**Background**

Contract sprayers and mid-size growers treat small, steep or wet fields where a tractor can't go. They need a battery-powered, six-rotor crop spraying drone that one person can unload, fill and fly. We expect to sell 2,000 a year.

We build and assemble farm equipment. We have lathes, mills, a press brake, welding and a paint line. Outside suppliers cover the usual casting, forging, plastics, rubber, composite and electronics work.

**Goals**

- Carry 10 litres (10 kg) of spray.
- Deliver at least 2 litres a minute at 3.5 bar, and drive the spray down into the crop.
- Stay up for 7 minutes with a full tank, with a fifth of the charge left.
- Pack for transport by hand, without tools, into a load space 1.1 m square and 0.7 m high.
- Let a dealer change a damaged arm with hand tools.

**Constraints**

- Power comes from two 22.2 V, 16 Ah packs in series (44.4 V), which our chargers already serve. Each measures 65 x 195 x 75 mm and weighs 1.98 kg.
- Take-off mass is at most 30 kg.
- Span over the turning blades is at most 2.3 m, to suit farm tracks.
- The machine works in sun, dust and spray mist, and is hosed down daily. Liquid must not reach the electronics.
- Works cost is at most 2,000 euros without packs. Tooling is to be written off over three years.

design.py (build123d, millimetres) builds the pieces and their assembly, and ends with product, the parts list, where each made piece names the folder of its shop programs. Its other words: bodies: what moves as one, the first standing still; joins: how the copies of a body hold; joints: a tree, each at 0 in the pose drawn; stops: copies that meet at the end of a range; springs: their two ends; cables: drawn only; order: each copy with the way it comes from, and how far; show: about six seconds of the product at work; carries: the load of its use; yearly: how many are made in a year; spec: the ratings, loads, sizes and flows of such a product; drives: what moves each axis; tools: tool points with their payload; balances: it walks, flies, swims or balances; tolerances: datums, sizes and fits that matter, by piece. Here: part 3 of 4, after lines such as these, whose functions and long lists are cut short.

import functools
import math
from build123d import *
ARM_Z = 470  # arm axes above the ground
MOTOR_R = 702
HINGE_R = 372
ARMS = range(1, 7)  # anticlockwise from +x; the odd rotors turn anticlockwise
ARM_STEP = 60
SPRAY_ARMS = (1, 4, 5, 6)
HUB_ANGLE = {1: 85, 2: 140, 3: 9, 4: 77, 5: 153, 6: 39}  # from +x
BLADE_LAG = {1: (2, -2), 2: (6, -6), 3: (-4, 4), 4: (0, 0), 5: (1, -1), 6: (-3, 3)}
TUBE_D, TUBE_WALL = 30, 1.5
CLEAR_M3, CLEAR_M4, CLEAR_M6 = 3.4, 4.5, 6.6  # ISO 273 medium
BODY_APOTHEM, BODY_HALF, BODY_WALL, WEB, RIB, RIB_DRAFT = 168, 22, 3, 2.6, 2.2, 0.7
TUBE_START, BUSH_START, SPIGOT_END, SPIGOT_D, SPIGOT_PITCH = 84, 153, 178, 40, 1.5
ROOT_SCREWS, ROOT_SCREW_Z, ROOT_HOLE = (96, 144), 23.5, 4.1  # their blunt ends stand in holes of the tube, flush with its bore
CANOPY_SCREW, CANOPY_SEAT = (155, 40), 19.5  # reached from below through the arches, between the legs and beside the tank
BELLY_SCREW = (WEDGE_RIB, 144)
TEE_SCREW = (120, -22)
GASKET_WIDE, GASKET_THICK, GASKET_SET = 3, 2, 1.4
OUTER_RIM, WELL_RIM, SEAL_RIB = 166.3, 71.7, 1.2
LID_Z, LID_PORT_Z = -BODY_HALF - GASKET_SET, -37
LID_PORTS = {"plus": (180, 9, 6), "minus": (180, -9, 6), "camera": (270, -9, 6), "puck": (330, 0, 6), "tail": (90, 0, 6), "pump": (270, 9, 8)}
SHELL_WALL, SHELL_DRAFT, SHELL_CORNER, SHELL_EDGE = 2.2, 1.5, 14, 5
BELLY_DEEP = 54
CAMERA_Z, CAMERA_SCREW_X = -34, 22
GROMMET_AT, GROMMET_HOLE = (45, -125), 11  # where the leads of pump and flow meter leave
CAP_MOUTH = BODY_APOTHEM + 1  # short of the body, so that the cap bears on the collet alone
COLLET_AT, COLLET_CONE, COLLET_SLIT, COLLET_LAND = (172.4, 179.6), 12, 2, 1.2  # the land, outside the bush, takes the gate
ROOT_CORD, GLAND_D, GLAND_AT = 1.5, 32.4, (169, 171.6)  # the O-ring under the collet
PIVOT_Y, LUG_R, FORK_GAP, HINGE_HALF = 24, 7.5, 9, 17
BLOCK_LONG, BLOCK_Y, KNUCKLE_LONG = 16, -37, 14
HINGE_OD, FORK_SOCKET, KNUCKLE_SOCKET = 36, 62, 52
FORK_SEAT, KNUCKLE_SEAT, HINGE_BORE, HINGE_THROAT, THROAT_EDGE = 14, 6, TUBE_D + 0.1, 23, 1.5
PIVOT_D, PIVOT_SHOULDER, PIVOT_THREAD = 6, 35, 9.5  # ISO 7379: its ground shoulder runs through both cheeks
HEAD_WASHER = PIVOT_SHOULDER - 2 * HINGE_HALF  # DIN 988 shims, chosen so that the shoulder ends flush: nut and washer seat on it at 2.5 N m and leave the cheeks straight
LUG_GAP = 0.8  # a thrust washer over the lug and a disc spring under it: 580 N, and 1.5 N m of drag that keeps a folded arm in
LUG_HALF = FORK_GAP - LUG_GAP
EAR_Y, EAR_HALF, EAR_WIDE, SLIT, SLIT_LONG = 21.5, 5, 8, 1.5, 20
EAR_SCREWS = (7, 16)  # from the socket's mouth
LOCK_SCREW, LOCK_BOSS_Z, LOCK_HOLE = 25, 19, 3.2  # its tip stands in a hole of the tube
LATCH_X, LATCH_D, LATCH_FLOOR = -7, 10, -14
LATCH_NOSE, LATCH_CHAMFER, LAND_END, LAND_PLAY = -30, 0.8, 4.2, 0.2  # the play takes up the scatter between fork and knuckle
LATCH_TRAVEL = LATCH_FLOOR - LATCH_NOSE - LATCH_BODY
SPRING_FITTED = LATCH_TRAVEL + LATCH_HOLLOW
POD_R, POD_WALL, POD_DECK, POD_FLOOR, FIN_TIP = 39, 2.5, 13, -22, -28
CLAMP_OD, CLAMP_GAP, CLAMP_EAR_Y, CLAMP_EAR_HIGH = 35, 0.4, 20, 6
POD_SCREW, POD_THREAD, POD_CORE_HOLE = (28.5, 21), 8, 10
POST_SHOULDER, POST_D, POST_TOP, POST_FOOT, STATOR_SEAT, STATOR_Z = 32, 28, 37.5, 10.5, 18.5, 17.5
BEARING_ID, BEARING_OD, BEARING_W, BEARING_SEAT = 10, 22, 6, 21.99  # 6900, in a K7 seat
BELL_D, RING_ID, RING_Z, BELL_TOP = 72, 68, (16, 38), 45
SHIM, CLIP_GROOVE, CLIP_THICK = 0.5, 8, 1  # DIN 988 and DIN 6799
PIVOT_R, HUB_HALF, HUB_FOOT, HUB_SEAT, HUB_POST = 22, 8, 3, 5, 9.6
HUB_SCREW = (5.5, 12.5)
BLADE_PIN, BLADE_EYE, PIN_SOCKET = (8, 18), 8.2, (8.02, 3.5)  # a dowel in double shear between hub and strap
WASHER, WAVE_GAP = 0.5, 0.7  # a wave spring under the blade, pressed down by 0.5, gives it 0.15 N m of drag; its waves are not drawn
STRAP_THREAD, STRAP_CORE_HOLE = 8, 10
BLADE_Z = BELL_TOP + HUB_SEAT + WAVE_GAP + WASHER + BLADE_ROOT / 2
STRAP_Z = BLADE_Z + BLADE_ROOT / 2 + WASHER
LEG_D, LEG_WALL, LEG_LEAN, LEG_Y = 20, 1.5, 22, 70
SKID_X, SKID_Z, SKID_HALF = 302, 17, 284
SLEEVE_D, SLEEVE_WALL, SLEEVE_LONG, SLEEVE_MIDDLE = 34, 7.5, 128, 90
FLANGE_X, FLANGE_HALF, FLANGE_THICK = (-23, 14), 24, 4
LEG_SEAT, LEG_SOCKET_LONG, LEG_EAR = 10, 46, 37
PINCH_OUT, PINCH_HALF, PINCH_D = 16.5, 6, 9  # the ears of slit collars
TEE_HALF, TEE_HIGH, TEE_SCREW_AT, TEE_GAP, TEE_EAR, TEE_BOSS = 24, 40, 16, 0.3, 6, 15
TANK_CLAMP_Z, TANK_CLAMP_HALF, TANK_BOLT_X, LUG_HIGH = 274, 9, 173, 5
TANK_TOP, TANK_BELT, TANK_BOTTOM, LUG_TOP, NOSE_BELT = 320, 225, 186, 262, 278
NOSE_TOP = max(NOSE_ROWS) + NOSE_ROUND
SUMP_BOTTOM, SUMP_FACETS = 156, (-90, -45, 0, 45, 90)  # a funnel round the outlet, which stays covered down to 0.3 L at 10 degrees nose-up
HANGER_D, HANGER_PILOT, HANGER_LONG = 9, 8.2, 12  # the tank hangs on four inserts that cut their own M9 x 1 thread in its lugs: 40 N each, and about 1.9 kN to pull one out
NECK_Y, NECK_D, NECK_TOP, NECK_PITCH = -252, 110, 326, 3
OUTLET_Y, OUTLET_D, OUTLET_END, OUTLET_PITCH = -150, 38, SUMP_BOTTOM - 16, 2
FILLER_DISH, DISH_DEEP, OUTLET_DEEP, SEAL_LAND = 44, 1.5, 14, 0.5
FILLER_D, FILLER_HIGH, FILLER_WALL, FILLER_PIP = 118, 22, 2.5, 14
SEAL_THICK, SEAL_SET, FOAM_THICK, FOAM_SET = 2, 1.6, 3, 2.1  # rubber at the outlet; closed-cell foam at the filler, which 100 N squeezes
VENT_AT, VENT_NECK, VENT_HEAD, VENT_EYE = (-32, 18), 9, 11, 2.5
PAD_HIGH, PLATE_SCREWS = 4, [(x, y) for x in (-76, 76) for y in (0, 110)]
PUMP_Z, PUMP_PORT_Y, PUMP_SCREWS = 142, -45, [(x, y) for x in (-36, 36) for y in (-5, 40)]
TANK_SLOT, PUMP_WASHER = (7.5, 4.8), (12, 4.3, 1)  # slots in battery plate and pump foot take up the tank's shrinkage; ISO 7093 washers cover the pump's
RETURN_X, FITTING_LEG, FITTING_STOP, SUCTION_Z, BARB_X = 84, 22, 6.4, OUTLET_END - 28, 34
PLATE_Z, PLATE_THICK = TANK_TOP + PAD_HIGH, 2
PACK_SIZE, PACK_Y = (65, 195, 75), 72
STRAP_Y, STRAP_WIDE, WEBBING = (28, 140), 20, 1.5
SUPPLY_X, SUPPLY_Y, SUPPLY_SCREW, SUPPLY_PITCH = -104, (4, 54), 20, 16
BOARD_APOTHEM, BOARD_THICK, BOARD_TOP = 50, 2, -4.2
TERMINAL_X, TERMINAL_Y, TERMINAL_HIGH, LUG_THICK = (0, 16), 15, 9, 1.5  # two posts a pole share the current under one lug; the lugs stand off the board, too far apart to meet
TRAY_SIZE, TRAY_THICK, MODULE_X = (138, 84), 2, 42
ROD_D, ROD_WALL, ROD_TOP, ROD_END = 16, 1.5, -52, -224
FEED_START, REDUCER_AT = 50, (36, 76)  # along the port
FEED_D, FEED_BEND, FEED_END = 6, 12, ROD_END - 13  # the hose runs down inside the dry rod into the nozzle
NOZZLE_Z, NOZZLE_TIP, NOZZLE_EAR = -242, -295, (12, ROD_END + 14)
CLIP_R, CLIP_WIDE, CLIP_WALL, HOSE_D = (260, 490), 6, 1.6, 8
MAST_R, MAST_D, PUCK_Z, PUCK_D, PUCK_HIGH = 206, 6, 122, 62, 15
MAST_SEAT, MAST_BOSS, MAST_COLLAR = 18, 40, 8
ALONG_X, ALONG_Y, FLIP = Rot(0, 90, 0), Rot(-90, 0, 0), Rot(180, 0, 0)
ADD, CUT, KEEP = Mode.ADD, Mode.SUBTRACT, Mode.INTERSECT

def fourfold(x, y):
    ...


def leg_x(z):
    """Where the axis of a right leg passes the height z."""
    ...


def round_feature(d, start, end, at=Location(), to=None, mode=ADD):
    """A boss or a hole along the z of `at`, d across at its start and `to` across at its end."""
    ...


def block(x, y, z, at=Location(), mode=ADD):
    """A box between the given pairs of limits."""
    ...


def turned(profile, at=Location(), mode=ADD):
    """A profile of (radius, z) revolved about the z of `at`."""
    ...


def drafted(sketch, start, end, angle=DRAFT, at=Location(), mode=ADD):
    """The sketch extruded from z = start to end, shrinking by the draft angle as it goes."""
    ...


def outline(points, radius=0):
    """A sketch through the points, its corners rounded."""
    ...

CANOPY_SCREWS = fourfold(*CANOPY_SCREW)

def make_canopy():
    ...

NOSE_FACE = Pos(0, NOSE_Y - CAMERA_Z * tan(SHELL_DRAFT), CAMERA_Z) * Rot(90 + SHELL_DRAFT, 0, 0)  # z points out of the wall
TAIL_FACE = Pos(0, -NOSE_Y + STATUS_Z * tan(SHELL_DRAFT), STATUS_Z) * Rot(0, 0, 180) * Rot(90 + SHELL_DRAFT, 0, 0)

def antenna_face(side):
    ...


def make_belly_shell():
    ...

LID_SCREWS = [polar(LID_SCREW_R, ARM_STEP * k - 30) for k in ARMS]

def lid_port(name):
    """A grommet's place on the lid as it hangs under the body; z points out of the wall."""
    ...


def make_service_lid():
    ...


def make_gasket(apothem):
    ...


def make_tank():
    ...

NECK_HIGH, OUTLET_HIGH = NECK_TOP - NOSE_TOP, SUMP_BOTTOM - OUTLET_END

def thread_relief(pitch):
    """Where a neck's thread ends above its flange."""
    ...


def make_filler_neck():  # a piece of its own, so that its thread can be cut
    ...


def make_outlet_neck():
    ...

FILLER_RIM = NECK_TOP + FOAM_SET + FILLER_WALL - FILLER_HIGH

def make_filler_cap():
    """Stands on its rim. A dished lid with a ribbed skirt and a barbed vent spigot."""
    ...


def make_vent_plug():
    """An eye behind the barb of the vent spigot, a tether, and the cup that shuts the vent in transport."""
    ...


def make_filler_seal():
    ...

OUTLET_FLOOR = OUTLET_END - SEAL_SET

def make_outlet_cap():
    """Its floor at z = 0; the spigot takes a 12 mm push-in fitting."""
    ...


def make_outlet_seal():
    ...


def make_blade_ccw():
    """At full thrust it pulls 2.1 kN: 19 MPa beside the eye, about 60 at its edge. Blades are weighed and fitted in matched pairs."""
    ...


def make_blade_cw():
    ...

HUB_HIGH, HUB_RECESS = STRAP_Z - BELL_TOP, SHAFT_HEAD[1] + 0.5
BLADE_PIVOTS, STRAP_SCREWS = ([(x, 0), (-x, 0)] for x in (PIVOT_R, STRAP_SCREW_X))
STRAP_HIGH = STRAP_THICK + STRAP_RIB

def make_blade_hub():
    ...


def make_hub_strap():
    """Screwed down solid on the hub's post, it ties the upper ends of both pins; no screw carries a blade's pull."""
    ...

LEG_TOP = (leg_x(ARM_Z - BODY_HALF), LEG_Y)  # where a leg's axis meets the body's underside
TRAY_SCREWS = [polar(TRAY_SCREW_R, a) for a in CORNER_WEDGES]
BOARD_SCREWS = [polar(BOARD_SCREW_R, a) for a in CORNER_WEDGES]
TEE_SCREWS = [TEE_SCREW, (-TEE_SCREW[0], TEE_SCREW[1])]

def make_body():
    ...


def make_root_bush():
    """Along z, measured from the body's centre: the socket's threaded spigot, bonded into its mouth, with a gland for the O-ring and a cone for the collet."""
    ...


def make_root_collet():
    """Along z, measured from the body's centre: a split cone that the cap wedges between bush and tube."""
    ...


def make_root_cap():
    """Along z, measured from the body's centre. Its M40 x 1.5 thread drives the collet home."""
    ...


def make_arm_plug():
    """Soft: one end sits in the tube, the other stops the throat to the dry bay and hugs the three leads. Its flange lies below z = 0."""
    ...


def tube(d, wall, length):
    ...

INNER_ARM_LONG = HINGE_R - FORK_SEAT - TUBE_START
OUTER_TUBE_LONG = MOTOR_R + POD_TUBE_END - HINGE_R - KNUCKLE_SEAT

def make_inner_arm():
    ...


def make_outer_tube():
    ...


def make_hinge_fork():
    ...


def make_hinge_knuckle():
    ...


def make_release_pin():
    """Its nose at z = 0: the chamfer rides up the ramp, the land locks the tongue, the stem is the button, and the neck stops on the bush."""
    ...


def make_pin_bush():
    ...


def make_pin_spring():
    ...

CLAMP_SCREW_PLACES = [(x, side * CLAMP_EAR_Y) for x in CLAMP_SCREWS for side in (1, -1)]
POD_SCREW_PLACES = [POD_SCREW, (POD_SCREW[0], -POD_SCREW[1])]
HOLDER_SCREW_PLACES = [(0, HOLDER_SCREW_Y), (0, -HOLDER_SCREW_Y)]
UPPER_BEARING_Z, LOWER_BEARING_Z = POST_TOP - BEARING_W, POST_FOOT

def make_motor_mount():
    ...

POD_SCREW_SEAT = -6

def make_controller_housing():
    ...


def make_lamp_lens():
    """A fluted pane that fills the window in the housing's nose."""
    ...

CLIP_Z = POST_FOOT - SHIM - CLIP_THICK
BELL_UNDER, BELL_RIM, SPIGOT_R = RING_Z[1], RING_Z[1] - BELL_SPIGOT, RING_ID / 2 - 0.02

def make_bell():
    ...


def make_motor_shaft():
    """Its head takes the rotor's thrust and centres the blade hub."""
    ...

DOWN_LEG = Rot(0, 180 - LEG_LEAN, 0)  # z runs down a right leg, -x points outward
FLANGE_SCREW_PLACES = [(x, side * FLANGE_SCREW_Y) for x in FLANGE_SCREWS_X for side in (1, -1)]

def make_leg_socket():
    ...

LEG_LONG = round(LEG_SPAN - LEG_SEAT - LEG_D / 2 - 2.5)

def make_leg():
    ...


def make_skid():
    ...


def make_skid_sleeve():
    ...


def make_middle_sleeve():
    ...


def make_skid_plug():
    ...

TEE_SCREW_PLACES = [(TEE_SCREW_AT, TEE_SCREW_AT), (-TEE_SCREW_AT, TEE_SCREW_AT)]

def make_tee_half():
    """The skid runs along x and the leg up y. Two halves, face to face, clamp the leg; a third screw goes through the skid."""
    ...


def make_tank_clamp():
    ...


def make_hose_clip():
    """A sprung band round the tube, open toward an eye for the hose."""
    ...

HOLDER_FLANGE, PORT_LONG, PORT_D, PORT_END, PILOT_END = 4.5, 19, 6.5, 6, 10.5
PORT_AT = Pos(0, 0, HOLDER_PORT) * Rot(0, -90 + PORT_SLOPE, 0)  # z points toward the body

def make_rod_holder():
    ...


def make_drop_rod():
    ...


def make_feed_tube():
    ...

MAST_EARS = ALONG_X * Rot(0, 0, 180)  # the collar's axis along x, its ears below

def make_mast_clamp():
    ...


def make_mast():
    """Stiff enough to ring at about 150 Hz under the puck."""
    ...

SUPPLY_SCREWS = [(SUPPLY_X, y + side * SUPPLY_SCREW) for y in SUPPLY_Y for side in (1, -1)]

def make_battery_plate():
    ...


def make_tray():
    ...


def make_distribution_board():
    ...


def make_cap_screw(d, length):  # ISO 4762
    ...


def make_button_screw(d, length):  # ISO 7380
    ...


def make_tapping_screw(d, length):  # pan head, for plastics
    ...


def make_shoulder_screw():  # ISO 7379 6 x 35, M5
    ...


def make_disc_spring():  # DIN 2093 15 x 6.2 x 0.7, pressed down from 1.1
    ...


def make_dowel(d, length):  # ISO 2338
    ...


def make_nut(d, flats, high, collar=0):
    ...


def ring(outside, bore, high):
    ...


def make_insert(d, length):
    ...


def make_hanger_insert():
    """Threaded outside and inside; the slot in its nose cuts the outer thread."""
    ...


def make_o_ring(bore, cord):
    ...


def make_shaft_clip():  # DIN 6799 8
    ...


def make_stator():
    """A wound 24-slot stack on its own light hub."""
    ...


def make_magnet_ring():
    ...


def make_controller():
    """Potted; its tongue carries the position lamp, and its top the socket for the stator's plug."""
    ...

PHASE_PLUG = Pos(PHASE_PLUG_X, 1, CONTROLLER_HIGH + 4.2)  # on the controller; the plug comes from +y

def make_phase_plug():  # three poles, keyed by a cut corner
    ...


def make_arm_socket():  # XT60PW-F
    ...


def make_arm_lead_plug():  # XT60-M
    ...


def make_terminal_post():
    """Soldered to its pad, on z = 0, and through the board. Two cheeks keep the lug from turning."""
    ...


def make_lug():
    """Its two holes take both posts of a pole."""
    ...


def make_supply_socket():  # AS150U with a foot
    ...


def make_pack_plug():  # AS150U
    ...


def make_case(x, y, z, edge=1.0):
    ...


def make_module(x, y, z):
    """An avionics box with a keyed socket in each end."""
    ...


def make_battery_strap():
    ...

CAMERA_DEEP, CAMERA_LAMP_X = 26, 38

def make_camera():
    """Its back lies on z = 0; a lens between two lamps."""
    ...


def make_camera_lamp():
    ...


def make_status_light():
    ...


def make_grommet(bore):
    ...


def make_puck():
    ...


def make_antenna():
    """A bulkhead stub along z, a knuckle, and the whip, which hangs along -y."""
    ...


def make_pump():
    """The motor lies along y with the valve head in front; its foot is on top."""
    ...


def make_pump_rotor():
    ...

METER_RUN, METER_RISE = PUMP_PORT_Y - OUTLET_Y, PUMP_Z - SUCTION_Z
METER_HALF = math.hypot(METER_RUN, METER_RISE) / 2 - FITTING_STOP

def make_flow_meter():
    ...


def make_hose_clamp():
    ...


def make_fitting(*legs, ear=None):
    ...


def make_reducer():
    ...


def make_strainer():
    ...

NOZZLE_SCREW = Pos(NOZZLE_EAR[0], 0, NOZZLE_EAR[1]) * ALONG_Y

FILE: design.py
def make_nozzle_body():
    """A slit socket for the rod, a push-in port inside it for the feed tube, and the anti-drip diaphragm under a ribbed nut that points inward."""
    valve = Pos(0, 0, NOZZLE_Z) * Rot(0, -90, 0)
    with BuildPart() as body:
        turned([(0, ROD_END + 20), (10.5, ROD_END + 20), (10.5, ROD_END - 3), (8.5, ROD_END - 5), (8.5, NOZZLE_Z - 4), (10.5, NOZZLE_Z - 5), (10.5, NOZZLE_Z - 13), (8, NOZZLE_Z - 14),
                (8, NOZZLE_Z - 19), (10, NOZZLE_Z - 20), (10, NOZZLE_Z - 34), (0, NOZZLE_Z - 34)])
        round_feature(8, -6, 6, NOZZLE_SCREW)
        turned([(0, 0), (9, 0), (9, 15), (13, 16), (13, 32), (7.5, 34), (7.5, 46), (0, 46)], valve)
        for turn in range(0, 180, 30):
            block((-14.2, 14.2), (-1.3, 1.3), (18, 31), valve * Rot(0, 0, turn))
        round_feature(ROD_D, ROD_END, ROD_END + 20, mode=CUT)
        round_feature(FEED_D, FEED_END, ROD_END, mode=CUT)
        round_feature(4, NOZZLE_Z - 34, FEED_END, mode=CUT)
        block((0, 17), (-SLIT / 2, SLIT / 2), (ROD_END + 8, ROD_END + 20), mode=CUT)
        round_feature(CLEAR_M3, 0, 6, NOZZLE_SCREW, mode=CUT)
        round_feature(3, -6, 0, NOZZLE_SCREW, mode=CUT)
    return body.part


def make_nozzle_cap():
    top, seat = NOZZLE_Z - 26, NOZZLE_Z - 34
    with BuildPart() as cap:
        turned([(10, top), (14.5, top), (14.5, top - 13), (11, top - 17), (10, NOZZLE_TIP + 4), (5, NOZZLE_TIP + 3), (4, NOZZLE_TIP), (0.8, NOZZLE_TIP), (2.5, seat), (10, seat)])
        for turn in (0, 180):
            drafted(outline([(10.2, top - 1), (19, top - 3), (19, top - 17), (9, NOZZLE_TIP + 4)]), -1.6, 1.6, 0, Rot(0, 0, turn + 30) * Rot(90, 0, 0))
    return cap.part


# ---------------------------------------------------------------- where things stand
BODY = Pos(0, 0, ARM_Z)
ARM = {k: BODY * Rot(0, 0, ARM_STEP * (k - 1)) for k in ARMS}
HINGE = {k: ARM[k] * Pos(HINGE_R, 0) for k in ARMS}
LATCH = {k: HINGE[k] * Pos(LATCH_X, 0) * ALONG_Y for k in ARMS}  # z is the hinge's y
POD = {k: ARM[k] * Pos(MOTOR_R, 0) for k in ARMS}
ROTOR = {k: POD[k] * Rot(0, 0, HUB_ANGLE[k] - ARM_STEP * (k - 1)) for k in ARMS}
PIVOT = {(k, i): ROTOR[k] * Rot(0, 0, 180 * i) * Pos(PIVOT_R, 0) for k in ARMS for i in (0, 1)}
BLADE = {(k, i): place * Pos(0, 0, BLADE_Z) * Rot(0, 0, BLADE_LAG[k][i]) for (k, i), place in PIVOT.items()}
SIDES = (Location(), Rot(0, 0, 180))
CORNERS = [side * Pos(0, y) for side in SIDES for y in (-LEG_Y, LEG_Y)]
LEG = [corner * Pos(LEG_TOP[0], 0, ARM_Z - BODY_HALF) for corner in CORNERS]
COLLAR = [corner * Pos(leg_x(TANK_CLAMP_Z), 0, TANK_CLAMP_Z) for corner in CORNERS]
TEE = [corner * Pos(SKID_X, 0, SKID_Z) * Rot(0, -LEG_LEAN, 0) * Rot(0, 0, 90) * Rot(90, 0, 0) * turn for corner in CORNERS for turn in (Location(), Rot(0, 180, 0))]
SKID = [side * Pos(SKID_X, 0, SKID_Z) * ALONG_Y * Rot(0, 0, -LEG_LEAN) for side in SIDES]
SKID_ENDS = [skid * turn * Pos(0, 0, -SKID_HALF) for skid in SKID for turn in (Location(), FLIP)]
MAST = ARM[1] * Pos(MAST_R, 0)
PINCH = ([leg * DOWN_LEG * Pos(-PINCH_OUT, 0, LEG_EAR) * ALONG_Y for leg in LEG] + [collar * DOWN_LEG * Pos(-PINCH_OUT, 0) * ALONG_Y for collar in COLLAR]
         + [MAST * MAST_EARS * Pos(-TUBE_D / 2 - 6, 0) * ALONG_Y])
FILLER = Pos(0, NECK_Y, FILLER_RIM)
PUMP = Pos(0, 0, PUMP_Z)
SUCTION = Pos(0, OUTLET_Y, SUCTION_Z)
METER = SUCTION * Pos(RETURN_X, METER_RUN / 2, METER_RISE / 2) * Rot(math.degrees(math.atan2(METER_RISE, METER_RUN)), 0, 0)
GROMMET = BODY * Pos(*GROMMET_AT, -BELLY_DEEP)
PORT = {name: BODY * lid_port(name) * Pos(0, 0, -SHELL_WALL) for name in LID_PORTS}
NARROW_PORTS = [name for name in LID_PORTS if name != "pump"]
ROOT_SCREW = [ARM[k] * turn * Pos(r, 0, ROOT_SCREW_Z) for k in ARMS for turn in (Location(), FLIP) for r in ROOT_SCREWS]
CONTROLLER = {k: POD[k] * Pos(0, 0, POD_FLOOR + POD_WALL) for k in ARMS}
SIDE_TEE_AT, SIDE_TEE_EAR = (TEE_SCREW[0] - 9, TEE_SCREW[1] + 9, -BODY_HALF - 7), (9, -9)
PACK_Z, TRAY_TOP = PLATE_Z + PLATE_THICK, BODY_HALF + TRAY_THICK
CONTROLLER_SIZE, POWER_MODULE_SIZE, RECEIVER_SIZE = (46, 72, 17), (34, 54, 14), (36, 52, 14)
HINGE_SOCKETS = ((-1, FORK_SOCKET), (1, KNUCKLE_SOCKET))
BOARD_Z = BOARD_TOP - BOARD_THICK
TERMINAL = [BODY * Pos(0, y, BOARD_Z) for y in (-TERMINAL_Y, TERMINAL_Y)]  # plus, minus
TERMINAL_POSTS = [place * Pos(x, 0) for place in TERMINAL for x in TERMINAL_X]

if __name__ == "__main__":
    root_bush, root_cap, o_ring, inner_arm, arm_plug = make_root_bush(), make_root_cap(), make_o_ring(TUBE_D, ROOT_CORD), make_inner_arm(), make_arm_plug()
    root_collet, shoulder_screw, disc_spring, lug_washer = make_root_collet(), make_shoulder_screw(), make_disc_spring(), ring(14, 6.2, LUG_GAP)
    fork, knuckle, release_pin, pin_bush, pin_spring = make_hinge_fork(), make_hinge_knuckle(), make_release_pin(), make_pin_bush(), make_pin_spring()
    outer_tube, mount, housing, lens, controller = make_outer_tube(), make_motor_mount(), make_controller_housing(), make_lamp_lens(), make_controller()
    stator, magnet_ring, bell, shaft, shaft_clip = make_stator(), make_magnet_ring(), make_bell(), make_motor_shaft(), make_shaft_clip()
    inner_ring, outer_ring, shim = ring(13.8, BEARING_ID, BEARING_W), ring(BEARING_OD, 14.4, BEARING_W), ring(13.5, 10.1, SHIM)

    hub, strap, blade_ccw, blade_cw, blade_pin = make_blade_hub(), make_hub_strap(), make_blade_ccw(), make_blade_cw(), make_dowel(*BLADE_PIN)
    thrust_washer, washer5, washer6, wave6, wave8 = ring(16, BLADE_EYE, WASHER), ring(10, 5.3, 1), ring(12, PIVOT_D + 0.1, HEAD_WASHER), ring(12, 6.4, 0.5), ring(16, 8.4, WAVE_GAP)
    phase_plug, terminal_post, hose_clamp, pump_washer = make_phase_plug(), make_terminal_post(), make_hose_clamp(), ring(*PUMP_WASHER)
    grommet, lead_grommet = (make_grommet(LID_PORTS[name][2]) for name in ("pump", "plus"))
    leg_socket, leg, skid, tee_half, tank_clamp = make_leg_socket(), make_leg(), make_skid(), make_tee_half(), make_tank_clamp()
    skid_sleeve, middle_sleeve, skid_plug = make_skid_sleeve(), make_middle_sleeve(), make_skid_plug()
    hose_clip, rod_holder, drop_rod, nozzle_body, nozzle_cap = make_hose_clip(), make_rod_holder(), make_drop_rod(), make_nozzle_body(), make_nozzle_cap()
    feed_tube, reducer, pump_hose = make_feed_tube(), make_reducer(), tube(12, 2, RETURN_X - FITTING_STOP - 30)
    elbow, side_tee = make_fitting((12, ALONG_X), (12, ALONG_Y)), make_fitting((8, ALONG_X), (8, ALONG_Y), (8, Rot(90, 0, 0)), ear=SIDE_TEE_EAR)
    arm_socket, lead_plug, lug, supply_socket, pack_plug = make_arm_socket(), make_arm_lead_plug(), make_lug(), make_supply_socket(), make_pack_plug()
    pack, battery_strap, antenna, camera_lamp = make_case(*PACK_SIZE, 2), make_battery_strap(), make_antenna(), make_camera_lamp()
    m3x10, m3x12, m3x16, m3x30, m6x16 = (make_cap_screw(*size) for size in ((3, 10), (3, 12), (3, 16), (3, 30), (6, 16)))
    button3x6, button3x8, button4x10, button4x12, button6x8 = (make_button_screw(*size) for size in ((3, 6), (3, 8), (4, 10), (4, 12), (6, 8)))
    tapping29, tapping35, tapping35x22, tapping42 = (make_tapping_screw(*size) for size in ((2.9, 9.5), (3.5, 13), (3.5, 22), (4.2, 16)))
    locknut3, locknut5, thin_nut6 = make_nut(3, 5.5, 2.4, 1.6), make_nut(5, 8, 4.7, 1.5), make_nut(6, 10, 3.2)
    insert3, insert4, hanger_insert = make_insert(3, 6), make_insert(4, 8), make_hanger_insert()

    assembly = Compound(children=[
        BODY * make_body(),  # Body-1
        BODY * make_canopy(),  # Canopy-1
        BODY * make_belly_shell(),  # Belly shell-1
        *[BODY * Pos(x, y, BODY_HALF) * FLIP * insert3 for x, y in CANOPY_SCREWS],  # Canopy insert
        *[BODY * Pos(x, y, CANOPY_SEAT) * FLIP * button3x8 for x, y in CANOPY_SCREWS],  # Canopy screw
        *[BODY * Pos(x, y, -BODY_HALF - SHELL_WALL) * FLIP * tapping35 for x, y in fourfold(*BELLY_SCREW)],  # Belly screw
        BODY * Pos(0, 0, BODY_HALF) * make_gasket(OUTER_RIM),  # Canopy gasket-1
        BODY * Pos(0, 0, -BODY_HALF - GASKET_THICK) * make_gasket(WELL_RIM),  # Lid gasket-1
        BODY * make_service_lid(),  # Service lid-1
        *[BODY * Pos(x, y, LID_Z - SHELL_WALL) * FLIP * tapping29 for x, y in LID_SCREWS],  # Lid screw
        *[PORT[name] * lead_grommet for name in NARROW_PORTS],  # Lead grommet
        *[ARM[k] * Pos(TUBE_START, 0) * ALONG_X * inner_arm for k in ARMS],  # Inner arm
        *[ARM[k] * Pos(TUBE_START, 0) * ALONG_X * arm_plug for k in ARMS],  # Arm plug
        *[ARM[k] * ALONG_X * root_bush for k in ARMS],  # Root bush
        *[ARM[k] * ALONG_X * root_cap for k in ARMS],  # Root cap
        *[ARM[k] * ALONG_X * root_collet for k in ARMS],  # Root collet
        *[ARM[k] * Pos(sum(GLAND_AT) / 2, 0) * ALONG_X * o_ring for k in ARMS],  # Root seal
        *[place * insert4 for place in ROOT_SCREW],  # Root insert
        *[place * button4x10 for place in ROOT_SCREW],  # Root screw
        *[HINGE[k] * fork for k in ARMS],  # Hinge fork
        *[HINGE[k] * knuckle for k in ARMS],  # Hinge knuckle
        *[HINGE[k] * Pos(0, PIVOT_Y, HINGE_HALF + HEAD_WASHER) * shoulder_screw for k in ARMS],  # Hinge bolt
        *[HINGE[k] * Pos(0, PIVOT_Y, -HINGE_HALF - 1) * FLIP * locknut5 for k in ARMS],  # Hinge nut
        *[HINGE[k] * Pos(0, PIVOT_Y, HINGE_HALF) * washer6 for k in ARMS],  # Hinge bolt washer
        *[HINGE[k] * Pos(0, PIVOT_Y, -HINGE_HALF - 1) * washer5 for k in ARMS],  # Hinge washer
        *[HINGE[k] * Pos(0, PIVOT_Y, LUG_HALF) * lug_washer for k in ARMS],  # Hinge thrust washer
        *[HINGE[k] * Pos(0, PIVOT_Y, -FORK_GAP) * disc_spring for k in ARMS],  # Hinge disc spring
        *[LATCH[k] * Pos(0, 0, LATCH_NOSE) * release_pin for k in ARMS],  # Release pin
        *[LATCH[k] * Pos(0, 0, BLOCK_Y) * pin_bush for k in ARMS],  # Pin bush
        *[LATCH[k] * Pos(0, 0, LATCH_FLOOR - SPRING_FITTED) * pin_spring for k in ARMS],  # Pin spring
        *[HINGE[k] * Pos(way * (long - s), EAR_Y, EAR_HALF) * m3x10 for k in ARMS for way, long in HINGE_SOCKETS for s in EAR_SCREWS],  # Hinge clamp screw
        *[HINGE[k] * Pos(way * (long - LOCK_SCREW), 0, LOCK_BOSS_Z) * button3x6 for k in ARMS for way, long in HINGE_SOCKETS],  # Tube lock screw
        *[HINGE[k] * Pos(KNUCKLE_SEAT, 0) * ALONG_X * outer_tube for k in ARMS],  # Outer tube
        *[POD[k] * mount for k in ARMS],  # Motor mount
        *[POD[k] * housing for k in ARMS],  # Controller housing
        *[POD[k] * lens for k in ARMS],  # Lamp lens
        *[CONTROLLER[k] * controller for k in ARMS],  # Motor controller
        *[CONTROLLER[k] * PHASE_PLUG * phase_plug for k in ARMS],  # Phase plug
        *[POD[k] * Pos(x, y, CLAMP_EAR_HIGH) * m3x12 for k in ARMS for x, y in CLAMP_SCREW_PLACES],  # Pod clamp screw
        *[POD[k] * Pos(x, y, POD_SCREW_SEAT) * FLIP * m3x12 for k in ARMS for x, y in POD_SCREW_PLACES],  # Pod screw
        *[POD[k] * Pos(0, 0, STATOR_Z) * stator for k in ARMS],  # Stator
        *[POD[k] * Pos(0, 0, z) * outer_ring for k in ARMS for z in (LOWER_BEARING_Z, UPPER_BEARING_Z)],  # Bearing outer ring
        *[ROTOR[k] * Pos(0, 0, z) * inner_ring for k in ARMS for z in (LOWER_BEARING_Z, UPPER_BEARING_Z)],  # Bearing inner ring
        *[ROTOR[k] * Pos(0, 0, RING_Z[0]) * magnet_ring for k in ARMS],  # Magnet ring
        *[ROTOR[k] * bell for k in ARMS],  # Bell
        *[ROTOR[k] * shaft for k in ARMS],  # Motor shaft
        *[ROTOR[k] * Pos(0, 0, z) * shim for k in ARMS for z in (POST_FOOT - SHIM, POST_TOP)],  # Shaft shim
        *[POD[k] * Pos(0, 0, CLIP_Z) * shaft_clip for k in ARMS],  # Shaft clip
        *[ROTOR[k] * Pos(0, 0, BELL_TOP) * hub for k in ARMS],  # Blade hub
        *[ROTOR[k] * Pos(x, y, BELL_TOP + HUB_FOOT) * button3x8 for k in ARMS for x, y in fourfold(*HUB_SCREW)],  # Hub screw
        *[ROTOR[k] * Pos(0, 0, STRAP_Z) * strap for k in ARMS],  # Hub strap
        *[place * Pos(0, 0, z) * thrust_washer for place in PIVOT.values() for z in (BELL_TOP + HUB_SEAT + WAVE_GAP, STRAP_Z - WASHER)],  # Blade washer
        *[place * Pos(0, 0, BELL_TOP + HUB_SEAT) * wave8 for place in PIVOT.values()],  # Blade wave washer
        *[place * Pos(0, 0, BELL_TOP) * blade_pin for place in PIVOT.values()],  # Blade pin
        *[ROTOR[k] * Pos(x, y, STRAP_Z + STRAP_HIGH) * m3x12 for k in ARMS for x, y in STRAP_SCREWS],  # Strap screw
        *[place * blade_ccw for (k, _), place in BLADE.items() if k % 2],  # Blade CCW
        *[place * blade_cw for (k, _), place in BLADE.items() if not k % 2],  # Blade CW
        *[place * leg_socket for place in LEG],  # Leg socket
        *[place * Pos(x, y, -FLANGE_THICK) * FLIP * tapping42 for place in LEG for x, y in FLANGE_SCREW_PLACES],  # Leg socket screw
        *[place * DOWN_LEG * Pos(0, 0, LEG_SEAT) * leg for place in LEG],  # Leg
        *[place * tank_clamp for place in COLLAR],  # Tank clamp
        *[place * Pos(0, 0, -PINCH_HALF) * FLIP * m3x16 for place in PINCH],  # Pinch screw
        *[place * Pos(0, 0, PINCH_HALF - 2) * locknut3 for place in PINCH],  # Pinch nut
        *[place * tee_half for place in TEE],  # Tee half
        *[place * Pos(*TEE_SCREW_PLACES[0], TEE_EAR) * m3x16 for place in TEE],  # Tee screw
        *[place * Pos(*TEE_SCREW_PLACES[1], TEE_EAR - 2) * locknut3 for place in TEE],  # Tee nut
        *[place * Pos(0, 0, -SKID_HALF) * skid for place in SKID],  # Skid
        *[place * Pos(0, 0, TEE_BOSS - 2) * m3x30 for place in TEE[::2]],  # Skid screw
        *[place * Pos(0, 0, TEE_BOSS - 2) * locknut3 for place in TEE[1::2]],  # Skid nut
        *[place * skid_sleeve for place in SKID_ENDS],  # Skid sleeve
        *[place * Pos(0, 0, -SLEEVE_MIDDLE / 2) * middle_sleeve for place in SKID],  # Middle sleeve
        *[place * skid_plug for place in SKID_ENDS],  # Skid plug
        make_tank(),  # Tank-1
        *[place * Pos(TANK_BOLT_X, 0, LUG_TOP) * hanger_insert for place in CORNERS],  # Tank insert
        *[place * Pos(TANK_BOLT_X, 0, LUG_TOP + LUG_HIGH) * m6x16 for place in CORNERS],  # Tank screw
        Pos(0, NECK_Y, NOSE_TOP) * make_filler_neck(),  # Filler neck-1
        FILLER * make_filler_cap(),  # Filler cap-1
        FILLER * Pos(*VENT_AT, FILLER_HIGH) * Rot(0, 0, 145) * make_vent_plug(),  # Vent plug-1
        Pos(0, NECK_Y, NECK_TOP + FOAM_SET - FOAM_THICK) * make_filler_seal(),  # Filler seal-1
        Pos(0, OUTLET_Y, SUMP_BOTTOM) * FLIP * make_outlet_neck(),  # Outlet neck-1
        Pos(0, OUTLET_Y, OUTLET_FLOOR) * make_outlet_cap(),  # Outlet cap-1
        Pos(0, OUTLET_Y, OUTLET_FLOOR) * make_outlet_seal(),  # Outlet seal-1
        Pos(0, OUTLET_Y, OUTLET_FLOOR) * make_strainer(),  # Strainer-1
        PUMP * make_pump(),  # Pump-1
        PUMP * make_pump_rotor(),  # Pump rotor-1
        *[Pos(x, y, TANK_BOTTOM) * FLIP * insert4 for x, y in PUMP_SCREWS],  # Pump insert
        *[Pos(x, y, TANK_BOTTOM - 4) * FLIP * pump_washer for x, y in PUMP_SCREWS],  # Pump washer
        *[Pos(x, y, TANK_BOTTOM - 4 - PUMP_WASHER[2]) * FLIP * button4x12 for x, y in PUMP_SCREWS],  # Pump screw
        SUCTION * Rot(90, 0, 0) * elbow,  # Elbow-1
        METER * Pos(0, -METER_HALF - FITTING_STOP) * Rot(0, 0, 90) * elbow,  # Elbow-2
        METER * Pos(0, METER_HALF + FITTING_STOP) * Rot(0, 0, 180) * elbow,  # Elbow-3
        SUCTION * Pos(FITTING_STOP, 0) * ALONG_X * tube(12, 2, RETURN_X - 2 * FITTING_STOP),  # Suction hose-1
        METER * make_flow_meter(),  # Flow meter-1
        *[PUMP * Pos(0, PUMP_PORT_Y) * side * Pos(BARB_X, 0) * ALONG_X * hose_clamp for side in SIDES],  # Hose clamp
        *[PUMP * Pos(0, PUMP_PORT_Y) * side * Pos(30, 0) * ALONG_X * pump_hose for side in SIDES],  # Pump hose
        PUMP * Pos(-RETURN_X, PUMP_PORT_Y) * make_fitting((12, ALONG_X), (8, ALONG_Y), (8, Rot(90, 0, 0))),  # Main tee-1
        *[BODY * Pos(side * SIDE_TEE_AT[0], *SIDE_TEE_AT[1:]) * Rot(0, 90 - 90 * side, 0) * side_tee for side in (1, -1)],  # Side tee
        *[BODY * Pos(x, y, -BODY_HALF - 14) * FLIP * tapping35x22 for x, y in TEE_SCREWS],  # Side tee screw
        *[ARM[k] * Pos(r, 0) * Rot(0, 0, 90) * Rot(90, 0, 0) * hose_clip for k in SPRAY_ARMS for r in CLIP_R],  # Hose clip
        *[POD[k] * rod_holder for k in SPRAY_ARMS],  # Rod holder
        *[POD[k] * Pos(x, y, FIN_TIP - HOLDER_FLANGE) * FLIP * m3x12 for k in SPRAY_ARMS for x, y in HOLDER_SCREW_PLACES],  # Holder screw
        *[POD[k] * Pos(0, 0, ROD_END) * drop_rod for k in SPRAY_ARMS],  # Drop rod
        *[POD[k] * feed_tube for k in SPRAY_ARMS],  # Feed tube
        *[POD[k] * PORT_AT * Pos(0, 0, sum(REDUCER_AT) / 2) * reducer for k in SPRAY_ARMS],  # Reducer
        *[POD[k] * nozzle_body for k in SPRAY_ARMS],  # Nozzle body
        *[POD[k] * nozzle_cap for k in SPRAY_ARMS],  # Nozzle cap
        *[POD[k] * NOZZLE_SCREW * Pos(0, 0, 6) * m3x12 for k in SPRAY_ARMS],  # Nozzle screw
        Pos(0, 0, PLATE_Z) * make_battery_plate(),  # Battery plate-1
        *[Pos(x, y, PLATE_Z) * insert4 for x, y in PLATE_SCREWS],  # Plate insert
        *[Pos(x, y, PACK_Z) * button4x10 for x, y in PLATE_SCREWS],  # Plate screw
        *[Pos(side * PACK_SIZE[0] / 2, PACK_Y, PACK_Z) * pack for side in (-1, 1)],  # Battery pack
        *[Pos(0, y, PLATE_Z) * battery_strap for y in STRAP_Y],  # Battery strap
        *[Pos(SUPPLY_X, y, PACK_Z) * supply_socket for y in SUPPLY_Y],  # Supply socket
        *[Pos(SUPPLY_X, y, PACK_Z) * pack_plug for y in SUPPLY_Y],  # Pack plug
        *[Pos(x, y, PACK_Z + 2.5) * button3x6 for x, y in SUPPLY_SCREWS],  # Supply socket screw
        BODY * Pos(0, 0, BOARD_Z) * make_distribution_board(),  # Distribution board-1
        *[BODY * Pos(x, y, BOARD_Z) * FLIP * tapping29 for x, y in BOARD_SCREWS],  # Board screw
        *[ARM[k] * Pos(0, 0, BOARD_TOP) * arm_socket for k in ARMS],  # Arm socket
        *[ARM[k] * Pos(0, 0, BOARD_TOP) * lead_plug for k in ARMS],  # Arm lead plug
        *[place * terminal_post for place in TERMINAL_POSTS],  # Terminal post
        *[place * Pos(0, 0, -TERMINAL_HIGH) * lug for place in TERMINAL],  # Battery lug
        *[place * Pos(0, 0, -TERMINAL_HIGH - LUG_THICK) * FLIP * wave6 for place in TERMINAL_POSTS],  # Terminal washer
        *[place * Pos(0, 0, -TERMINAL_HIGH - LUG_THICK - 0.5) * FLIP * button6x8 for place in TERMINAL_POSTS],  # Terminal screw
        BODY * Pos(0, 0, BODY_HALF) * make_tray(),  # Tray-1
        *[BODY * Pos(x, y, TRAY_TOP) * tapping29 for x, y in TRAY_SCREWS],  # Tray screw
        BODY * Pos(0, 0, TRAY_TOP) * make_module(*CONTROLLER_SIZE),  # Flight controller-1
        BODY * Pos(-MODULE_X, 0, TRAY_TOP) * make_module(*POWER_MODULE_SIZE),  # Power module-1
        BODY * Pos(MODULE_X, 0, TRAY_TOP) * make_module(*RECEIVER_SIZE),  # Receiver-1
        BODY * NOSE_FACE * make_camera(),  # Camera-1
        *[BODY * NOSE_FACE * Pos(x, 0, CAMERA_DEEP - 5) * camera_lamp for x in (-CAMERA_LAMP_X, CAMERA_LAMP_X)],  # Camera lamp
        *[BODY * NOSE_FACE * Pos(x, 0, -SHELL_WALL) * FLIP * button3x8 for x in (-CAMERA_SCREW_X, CAMERA_SCREW_X)],  # Camera screw
        BODY * TAIL_FACE * make_status_light(),  # Status light-1
        *[place * grommet for place in (GROMMET, PORT["pump"])],  # Grommet
        *[BODY * antenna_face(side) * antenna for side in (1, -1)],  # Antenna
        *[BODY * antenna_face(side) * Pos(0, 0, -SHELL_WALL) * FLIP * thin_nut6 for side in (1, -1)],  # Antenna nut
        MAST * make_mast_clamp(),  # Mast clamp-1
        MAST * Pos(0, 0, MAST_SEAT) * make_mast(),  # Mast-1
        MAST * Pos(0, 0, PUCK_Z) * make_puck(),  # Satellite puck-1
    ])


# ---------------------------------------------------------------- the product
def spot(place, x=0, y=0, z=0):
    return [round(v, 3) for v in (place * Pos(x, y, z)).position]


def way(place, x=0, y=0, z=0):
    return [round(v, 5) for v in ((place * Pos(x, y, z)).position - place.position).normalized()]


def of(name, k=1, each=1):
    """The copies of a piece that belong to unit k, when each unit has so many."""
    return [f"{name}-{(k - 1) * each + i + 1}" for i in range(each)]


def blade_name(k, i):
    return f"Blade {'CCW' if k % 2 else 'CW'}-{(k - 1) // 2 * 2 + i + 1}"


def made(name, material, finish, **more):
    return {name: {"folder": name.lower().replace(" ", "_"), "material": material, "finish": finish, **more}}


def bought(name, what, finish=None, material=None, grams=None, **more):
    given = {"bought": what, "finish": finish, "material": material, "grams": grams, **more}
    return {name: {key: value for key, value in given.items() if value}}


def thread(male, d, pitch, start, end):
    return {"male": male, "d": d, "pitch": pitch, "from": list(start), "to": list(end)}


def tapped(d, pitch, places, start, end):
    return [thread(False, d, pitch, (x, y, start), (x, y, end)) for x, y in places]


def carbon_tube(name, d, wall, length, holes=""):
    """Rolled from woven prepreg, ground to 0.05 under its size at most, and bought cut and drilled."""
    return bought(name, f"woven carbon fibre tube {d} x {d - 2 * wall:g}, {length} long{holes}", CARBON, "carbon fibre", round(1.55e-3 * math.pi * (d - wall) * wall * length))


def hinge_threads(sign, long):
    return tapped(3, 0.5, [(sign * (long - s), EAR_Y) for s in EAR_SCREWS], -SLIT / 2, -EAR_HALF) + tapped(3, 0.5, [(sign * (long - LOCK_SCREW), 0)], LOCK_BOSS_Z, TUBE_D / 2)


NYLON, ALLOY, CASTING = "PA6-GF30", "aluminium 6061-T6", "aluminium A380"
BLACK, PAINT, ANODISED, CARBON, WHITE = "#17181a plastic", "#141517 paint", "#141517 anodised", "#232427 plastic", "#f1f2f8 plastic"
MOTOR = "frameless outrunner motor 6218, 150 rpm/V, 44.4 V, 25 A rated, 60 A peak"
PUMP_UNIT = "brushless motor 44.4 V 60 W with driver and diaphragm pump head, 5 L/min, bypass valve opening at 5 bar"
NOZZLE = "flat-fan spray nozzle 110-015 with 6 mm push-in port, anti-drip valve, quick cap and brass clamp thread"
CAMERA = "camera with two lamps, 12 to 60 V 8 W"
# Screws in metal without a locknut take medium threadlocker, which no join names
SCREWS = {"Canopy insert": "INSERT M3x6", "Canopy screw": "ISO7380 M3x8", "Belly screw": "TAPPING 3.5x13", "Root insert": "INSERT M4x8", "Root screw": "ISO7380 M4x10",
          "Blade pin": "ISO2338 8x18", "Strap screw": "ISO4762 M3x12",
          "Hinge nut": "ISO7040 M5", "Hinge clamp screw": "ISO4762 M3x10", "Tube lock screw": "ISO7380 M3x6", "Pod clamp screw": "ISO4762 M3x12", "Pod screw": "ISO4762 M3x12",
          "Bearing outer ring": "BEARING 6900", "Bearing inner ring": "BEARING 6900", "Shaft clip": "DIN6799 8", "Hub screw": "ISO7380 M3x8", "Hinge washer": "ISO7089 M5",
          "Lid screw": "TAPPING 2.9x9.5", "Leg socket screw": "TAPPING 4.2x16", "Pinch screw": "ISO4762 M3x16", "Pinch nut": "ISO10511 M3", "Tee screw": "ISO4762 M3x16",
          "Tee nut": "ISO10511 M3", "Skid screw": "ISO4762 M3x30", "Skid nut": "ISO10511 M3", "Nozzle screw": "ISO4762 M3x12",
          "Tank screw": "ISO4762 M6x16", "Pump insert": "INSERT M4x8", "Pump screw": "ISO7380 M4x12",
          "Side tee screw": "TAPPING 3.5x22", "Holder screw": "ISO4762 M3x12", "Plate insert": "INSERT M4x8", "Plate screw": "ISO7380 M4x10", "Supply socket screw": "ISO7380 M3x6",
          "Board screw": "TAPPING 2.9x9.5", "Terminal screw": "ISO7380 M6x8", "Terminal washer": "DIN137 M6", "Tray screw": "TAPPING 2.9x9.5", "Camera screw": "ISO7380 M3x8",
          "Antenna nut": "ISO4035 M6x0.75"}
PIECES = {
    **made("Body", NYLON, BLACK),
    **made("Root bush", NYLON, BLACK, threads=[thread(True, SPIGOT_D, SPIGOT_PITCH, (0, 0, SPIGOT_END), (0, 0, BODY_APOTHEM))]),
    **made("Canopy", "ASA", WHITE),
    **made("Belly shell", "ASA", WHITE),
    **made("Service lid", "ASA", WHITE),
    **made("Root cap", NYLON, BLACK, threads=tapped(SPIGOT_D, SPIGOT_PITCH, [(0, 0)], CAP_MOUTH, COLLET_AT[1])),
    **made("Root collet", NYLON, BLACK),
    **made("Arm plug", "TPE", "black rubber"),
    **made("Hinge fork", CASTING, PAINT, threads=hinge_threads(-1, FORK_SOCKET)),
    **made("Hinge knuckle", CASTING, PAINT, threads=hinge_threads(1, KNUCKLE_SOCKET)),
    **made("Release pin", "stainless steel 303", "stainless steel"),
    **made("Pin bush", "brass C360", "nickel"),
    **made("Pin spring", "stainless steel 304", "stainless steel"),
    **made("Motor mount", CASTING, PAINT, threads=tapped(3, 0.5, POD_SCREW_PLACES, 0, POD_THREAD)),
    **made("Controller housing", CASTING, PAINT, threads=tapped(3, 0.5, CLAMP_SCREW_PLACES, -CLAMP_GAP, -CLAMP_EAR_HIGH) + tapped(3, 0.5, HOLDER_SCREW_PLACES, FIN_TIP, POD_FLOOR + POD_WALL)),
    **made("Lamp lens", "PC", "#f4f4ee plastic"),
    **made("Bell", ALLOY, ANODISED, threads=tapped(3, 0.5, fourfold(*HUB_SCREW), BELL_TOP, BELL_UNDER)),
    **made("Motor shaft", "stainless steel 420", "stainless steel"),
    **made("Blade hub", ALLOY, ANODISED, threads=tapped(3, 0.5, STRAP_SCREWS, HUB_HIGH, HUB_HIGH - STRAP_THREAD)),
    **made("Hub strap", ALLOY, ANODISED),
    **made("Blade CCW", NYLON, "#34363b plastic"),
    **made("Blade CW", NYLON, "#34363b plastic"),
    **made("Leg socket", NYLON, BLACK),
    **made("Tee half", NYLON, BLACK),
    **made("Tank clamp", NYLON, BLACK),
    **made("Skid sleeve", "foam", "#3a3a3d foam"),
    **made("Middle sleeve", "foam", "#3a3a3d foam"),
    **made("Skid plug", "TPE", "black rubber"),
    **made("Tank", "HDPE", WHITE),
    **made("Filler neck", "HDPE", WHITE, threads=[thread(True, NECK_D, NECK_PITCH, (0, 0, NECK_HIGH), (0, 0, thread_relief(NECK_PITCH)))]),
    **made("Outlet neck", "HDPE", WHITE, threads=[thread(True, OUTLET_D, OUTLET_PITCH, (0, 0, OUTLET_HIGH), (0, 0, thread_relief(OUTLET_PITCH)))]),
    **made("Filler cap", "PP", BLACK, threads=tapped(NECK_D, NECK_PITCH, [(0, 0)], 0, FILLER_HIGH - FILLER_WALL)),
    **made("Vent plug", "TPE", "#f1f2f0 plastic"),
    **made("Filler seal", "foam", "#f1f2f0 foam"),  # closed-cell polyethylene
    **made("Outlet cap", "PP", BLACK, threads=tapped(OUTLET_D, OUTLET_PITCH, [(0, 0)], OUTLET_DEEP, 0)),
    **made("Outlet seal", "rubber FKM", "black rubber"),
    **made("Hose clip", "PA6", BLACK, flexible=True),
    **made("Rod holder", NYLON, BLACK),
    **made("Mast clamp", NYLON, BLACK),
    **made("Mast", "stainless steel 304", PAINT),
    **made("Battery plate", "aluminium 5052-H32", ANODISED, threads=tapped(3, 0.5, SUPPLY_SCREWS, PLATE_THICK, 0)),
    **made("Tray", "aluminium 5052-H32", ANODISED),
    **made("Distribution board", "FR4", "green"),
    **{name: {"bought": size, **({"finish": "stainless steel"} if size[:3] in ("ISO", "TAP", "DIN") else {})} for name, size in SCREWS.items()},
    **bought("Tank insert", "self-tapping slotted insert M6, outside M9 x 1, 12 long", "brass", "brass", 3,
             threads=[thread(True, HANGER_D, -1, (0, 0, 0), (0, 0, -HANGER_LONG)), *tapped(6, 1, [(0, 0)], 0, -HANGER_LONG)]),
    **bought("Root seal", "ORING 30x1.5", "black rubber", "rubber EPDM"),
    **bought("Canopy gasket", "self-adhesive closed-cell foam strip 3 x 2, 1070 long", "#3a3a3d foam", "foam", 1),
    **bought("Lid gasket", "self-adhesive closed-cell foam strip 3 x 2, 460 long", "#3a3a3d foam", "foam", 0.5),

    **bought("Hinge bolt", "shoulder screw ISO 7379 6 x 35, M5", "stainless steel", "stainless steel", threads=[thread(True, 5, 0.8, (0, 0, -PIVOT_SHOULDER), (0, 0, -PIVOT_SHOULDER - PIVOT_THREAD))]),
    **bought("Hinge bolt washer", "shim washer DIN 988 6 x 12 x 1, its thickness chosen in steps of 0.05", "stainless steel", "stainless steel"),
    **bought("Hinge thrust washer", "thrust washer 6.2 x 14 x 0.8", "#f1f2f0 plastic", "acetal"),
    **bought("Hinge disc spring", "disc spring DIN 2093 15 x 6.2 x 0.7, 1.1 high when free", "stainless steel", "stainless steel"),
    **bought("Blade wave washer", "three-wave preload spring 8.4 x 16 x 0.2, 17-7PH, 1.2 high when free, 60 N at 0.7", "stainless steel", "stainless steel", 0.3),
    **bought("Blade washer", "thrust washer 8.2 x 16 x 0.5", "#f1f2f0 plastic", "acetal"),
    **carbon_tube("Inner arm", TUBE_D, TUBE_WALL, INNER_ARM_LONG, ", with three cross holes"),
    **carbon_tube("Outer tube", TUBE_D, TUBE_WALL, OUTER_TUBE_LONG, ", with two cross holes"),
    **carbon_tube("Leg", LEG_D, LEG_WALL, LEG_LONG),
    **carbon_tube("Skid", LEG_D, LEG_WALL, 2 * SKID_HALF, ", with two cross holes"),
    **carbon_tube("Drop rod", ROD_D, ROD_WALL, ROD_TOP - ROD_END, ", with one side hole"),
    **bought("Stator", MOTOR, "copper", "steel and copper", 222),
    **bought("Magnet ring", MOTOR, PAINT, "steel and NdFeB", 127),
    **bought("Phase plug", "three-pole plug with 3.5 mm contacts, 60 A", "#e8b21c plastic", "PA6", 4),
    **bought("Shaft shim", "shim washer 10 x 13.5 x 0.5", "stainless steel", "stainless steel"),
    **bought("Motor controller", "potted FOC motor controller 44.4 V 80 A with position lamp", BLACK, "potted electronics", 48),
    **bought("Pump", PUMP_UNIT, BLACK, "PP", 300),
    **bought("Pump rotor", PUMP_UNIT, "steel", "steel", 90),
    **bought("Pump washer", "wide washer ISO 7093 M4, 4.3 x 12 x 1", "stainless steel", "stainless steel"),
    **bought("Flow meter", "turbine flow meter 12 mm, 5 V", BLACK, "acetal", 45),
    **bought("Strainer", "tank strainer, 50 mesh", "stainless steel", "PP", 5),
    **bought("Elbow", "push-in elbow 12 mm", BLACK, "acetal", 18),
    **bought("Main tee", "push-in tee 8-12-8 mm", BLACK, "acetal", 19),
    **bought("Side tee", "push-in tee 8 mm", BLACK, "acetal", 13),
    **bought("Reducer", "push-in reducer 8 to 6 mm", BLACK, "acetal", 7),
    **bought("Suction hose", "polyurethane hose 12 x 8, 71 long", "clear", "TPU", 5),
    **bought("Pump hose", "polyurethane hose 12 x 8, 48 long", "clear", "TPU", 4),
    **bought("Feed tube", "polyurethane hose 6 x 4, 211 long", "clear", "TPU", 4, flexible=True),
    **bought("Hose clamp", "one-ear hose clip 13.3 x 5", "stainless steel", "stainless steel", 2),
    **bought("Nozzle body", NOZZLE, BLACK, "PP", 32, threads=[thread(False, 3, 0.5, spot(NOZZLE_SCREW, z=-SLIT / 2), spot(NOZZLE_SCREW, z=-6))]),
    **bought("Nozzle cap", NOZZLE, "#12b583 plastic", "acetal", 7),
    **bought("Battery pack", "lithium polymer pack 6S 22.2 V 16 Ah with protection and thermistor", "#202226 plastic", "lithium polymer", 1980),
    **bought("Battery strap", "hook-and-loop webbing strap 20 mm", "black fabric", "fabric", 12),
    **bought("Supply socket", "AS150U socket with foot, 150 A, 280 A peak", BLACK, "PA6", 20),
    **bought("Pack plug", "AS150U anti-spark plug, 150 A, 280 A peak", BLACK, "PA6", 17),
    **bought("Arm socket", "XT60PW-F board socket, 60 A", "#e8b21c plastic", "PA6", 4),
    **bought("Arm lead plug", "XT60-M plug, 60 A", "#e8b21c plastic", "PA6", 4),
    **bought("Terminal post", "solder-in power terminal M6, 180 A", "tin", "brass", 8, threads=tapped(6, 1, [(0, 0)], -TERMINAL_HIGH, -1)),
    **bought("Battery lug", "two-hole lug 10 mm2, M6 holes 16 mm apart, with insulated barrel", "tin", "copper", 7),
    **bought("Flight controller", "flight controller 5 V 5 W with gyroscopes, barometer and a hardware stop gate on its motor outputs", PAINT, "aluminium", 87),
    **bought("Power module", "power module 11 to 60 V in, 5 V 3 A out", BLACK, "aluminium", 41),
    **bought("Receiver", "2.4 GHz control and video receiver 5 V 2 W with stop output", "#3a3d44 plastic", "ABS", 28),
    **bought("Camera", CAMERA, BLACK, "ABS", 60, threads=tapped(3, 0.5, [(CAMERA_SCREW_X, 0), (-CAMERA_SCREW_X, 0)], 0, 8)),
    **bought("Camera lamp", CAMERA, "#e9e8dc plastic", "PC", 2),
    **bought("Status light", "status light 5 V 0.5 W", "#f4f4ee plastic", "PC", 10),
    **bought("Grommet", "cable grommet 8 x 11", "black rubber", "rubber EPDM", 1),
    **bought("Lead grommet", "cable grommet 6 x 11", "black rubber", "rubber EPDM", 1),
    **bought("Antenna", "2.4 GHz whip antenna with bulkhead stub", BLACK, "TPU", 14, threads=[thread(True, 6, 0.75, (0, 0, 0), (0, 0, -7))]),
    **bought("Satellite puck", "satellite receiver with compass 5 V 0.5 W", "#f6f6ee plastic", "ABS", 45),
}

UP, DOWN = [0, 0, 1], [0, 0, -1]
bodies, joins, joints, stops, springs, drives, cables = {"frame": []}, [], [], [], [], [], []


def put(copies, direction=None, travel=30, **more):
    step = {"put": [copies] if isinstance(copies, str) else copies, **more}
    return {**step, "from": direction, "travel": travel} if direction else step


def group(name, *steps):
    return {"group": name, "steps": list(steps)}


def stowed(k):
    """The joint values that lay the blades of rotor k back along its arm."""
    turn = (90 - HUB_ANGLE[k] + ARM_STEP * (k - 1) + 90) % 180 - 90
    first = 1 if (HUB_ANGLE[k] - ARM_STEP * (k - 1) + turn) % 360 == 90 else -1
    return {f"rotor {k}": turn, f"blade {k}a": first * 90 - BLADE_LAG[k][0], f"blade {k}b": -first * 90 - BLADE_LAG[k][1]}


def arm_steps(k):
    out, inward, across, back = way(ARM[k], 1), way(ARM[k], -1), way(ARM[k], 0, 1), way(ARM[k], 0, -1)
    bearings = [[f"Bearing outer ring-{n}", f"Bearing inner ring-{n}"] for n in (2 * k - 1, 2 * k)]
    steps = [put(f"Hinge fork-{k}"), put(f"Pin spring-{k}", back, 30), put(f"Release pin-{k}", back, 30), put(f"Pin bush-{k}", back, 20),
             put(f"Hinge knuckle-{k}", out, 30, aside={f"Release pin-{k}": [LATCH_TRAVEL * v for v in across]}), put([f"Hinge thrust washer-{k}", f"Hinge disc spring-{k}"], across, 18),
             put(f"Hinge bolt washer-{k}", UP, 12), put(f"Hinge bolt-{k}", UP, 50), put(f"Hinge washer-{k}", DOWN, 15), put(f"Hinge nut-{k}", DOWN, 15),
             put(f"Inner arm-{k}", inward, 55), put(f"Outer tube-{k}", out, 55), put(of("Hinge clamp screw", k, 4) + of("Tube lock screw", k, 2), UP, 20)]
    if k in SPRAY_ARMS:
        n = SPRAY_ARMS.index(k) + 1
        steps += [put(f"Hose clip-{2 * n - 1}", inward, 190), put(f"Hose clip-{2 * n}", out, 170)]
    if k == 1:
        steps += [put("Mast clamp-1", inward, 140), put("Pinch nut-9", way(PINCH[8], 0, 0, 1), 12), put("Pinch screw-9", way(PINCH[8], 0, 0, -1), 22)]
    steps += [put(f"Root cap-{k}", inward, 115), put(f"Root collet-{k}", inward, 105), put(f"Root seal-{k}", inward, 105), put(f"Arm plug-{k}", inward, 12),
              group(f"housing {k}", put(f"Controller housing-{k}"), put(f"Motor controller-{k}", UP, 25), put(f"Lamp lens-{k}", UP, 20),
                    put(f"Phase plug-{k}", path=[[8 * v for v in across], [0, 0, 20]])),
              # A tube anvil backs the upper inner ring through the empty lower seat while the rotor goes in; the lower bearing follows, pushed by both rings at once
              group(f"motor {k}", put(f"Motor mount-{k}"), put(bearings[1], UP, 12), put(f"Stator-{k}", UP, 25),
                    group(f"rotor {k}", put(f"Bell-{k}"), put(f"Motor shaft-{k}", UP, 45), put(f"Magnet ring-{k}", DOWN, 35)),
                    put(f"Shaft shim-{2 * k}", UP, 12), put(f"@rotor {k}", UP, 40), put(bearings[0], DOWN, 20),
                    put(f"Shaft shim-{2 * k - 1}", DOWN, 15), put(f"Shaft clip-{k}", path=[[14 * v for v in inward], [0, 0, -15]])),
              put(f"@housing {k}", DOWN, 25), put(f"@motor {k}", UP, 25), put(of("Pod clamp screw", k, 4), UP, 20), put(of("Pod screw", k, 2), DOWN, 30)]
    if k in SPRAY_ARMS:
        port = way(POD[k] * PORT_AT, 0, 0, 1)
        steps += [put(f"Rod holder-{n}", DOWN, 15), put(of("Holder screw", n, 2), DOWN, 60), put(f"Drop rod-{n}", DOWN, 35), put(f"Feed tube-{n}", in_place="threaded"),
                  put([f"Nozzle body-{n}", f"Nozzle cap-{n}"], DOWN, 40), put(f"Nozzle screw-{n}", across, 18), put(f"Reducer-{n}", port, 20)]
    return steps


def propeller_steps(k):
    washers = of("Blade washer", k, 4)
    return [group(f"hub {k}", put(f"Blade hub-{k}"), put(of("Blade pin", k, 2), UP, 12)), put(f"@hub {k}", UP, 15), put(of("Hub screw", k, 4), UP, 25),
            put(of("Blade wave washer", k, 2), UP, 16), put(washers[::2], UP, 16), put([blade_name(k, i) for i in (0, 1)], UP, 25),
            put(washers[1::2], UP, 12), put(f"Hub strap-{k}", UP, 12), put(of("Strap screw", k, 2), UP, 20)]
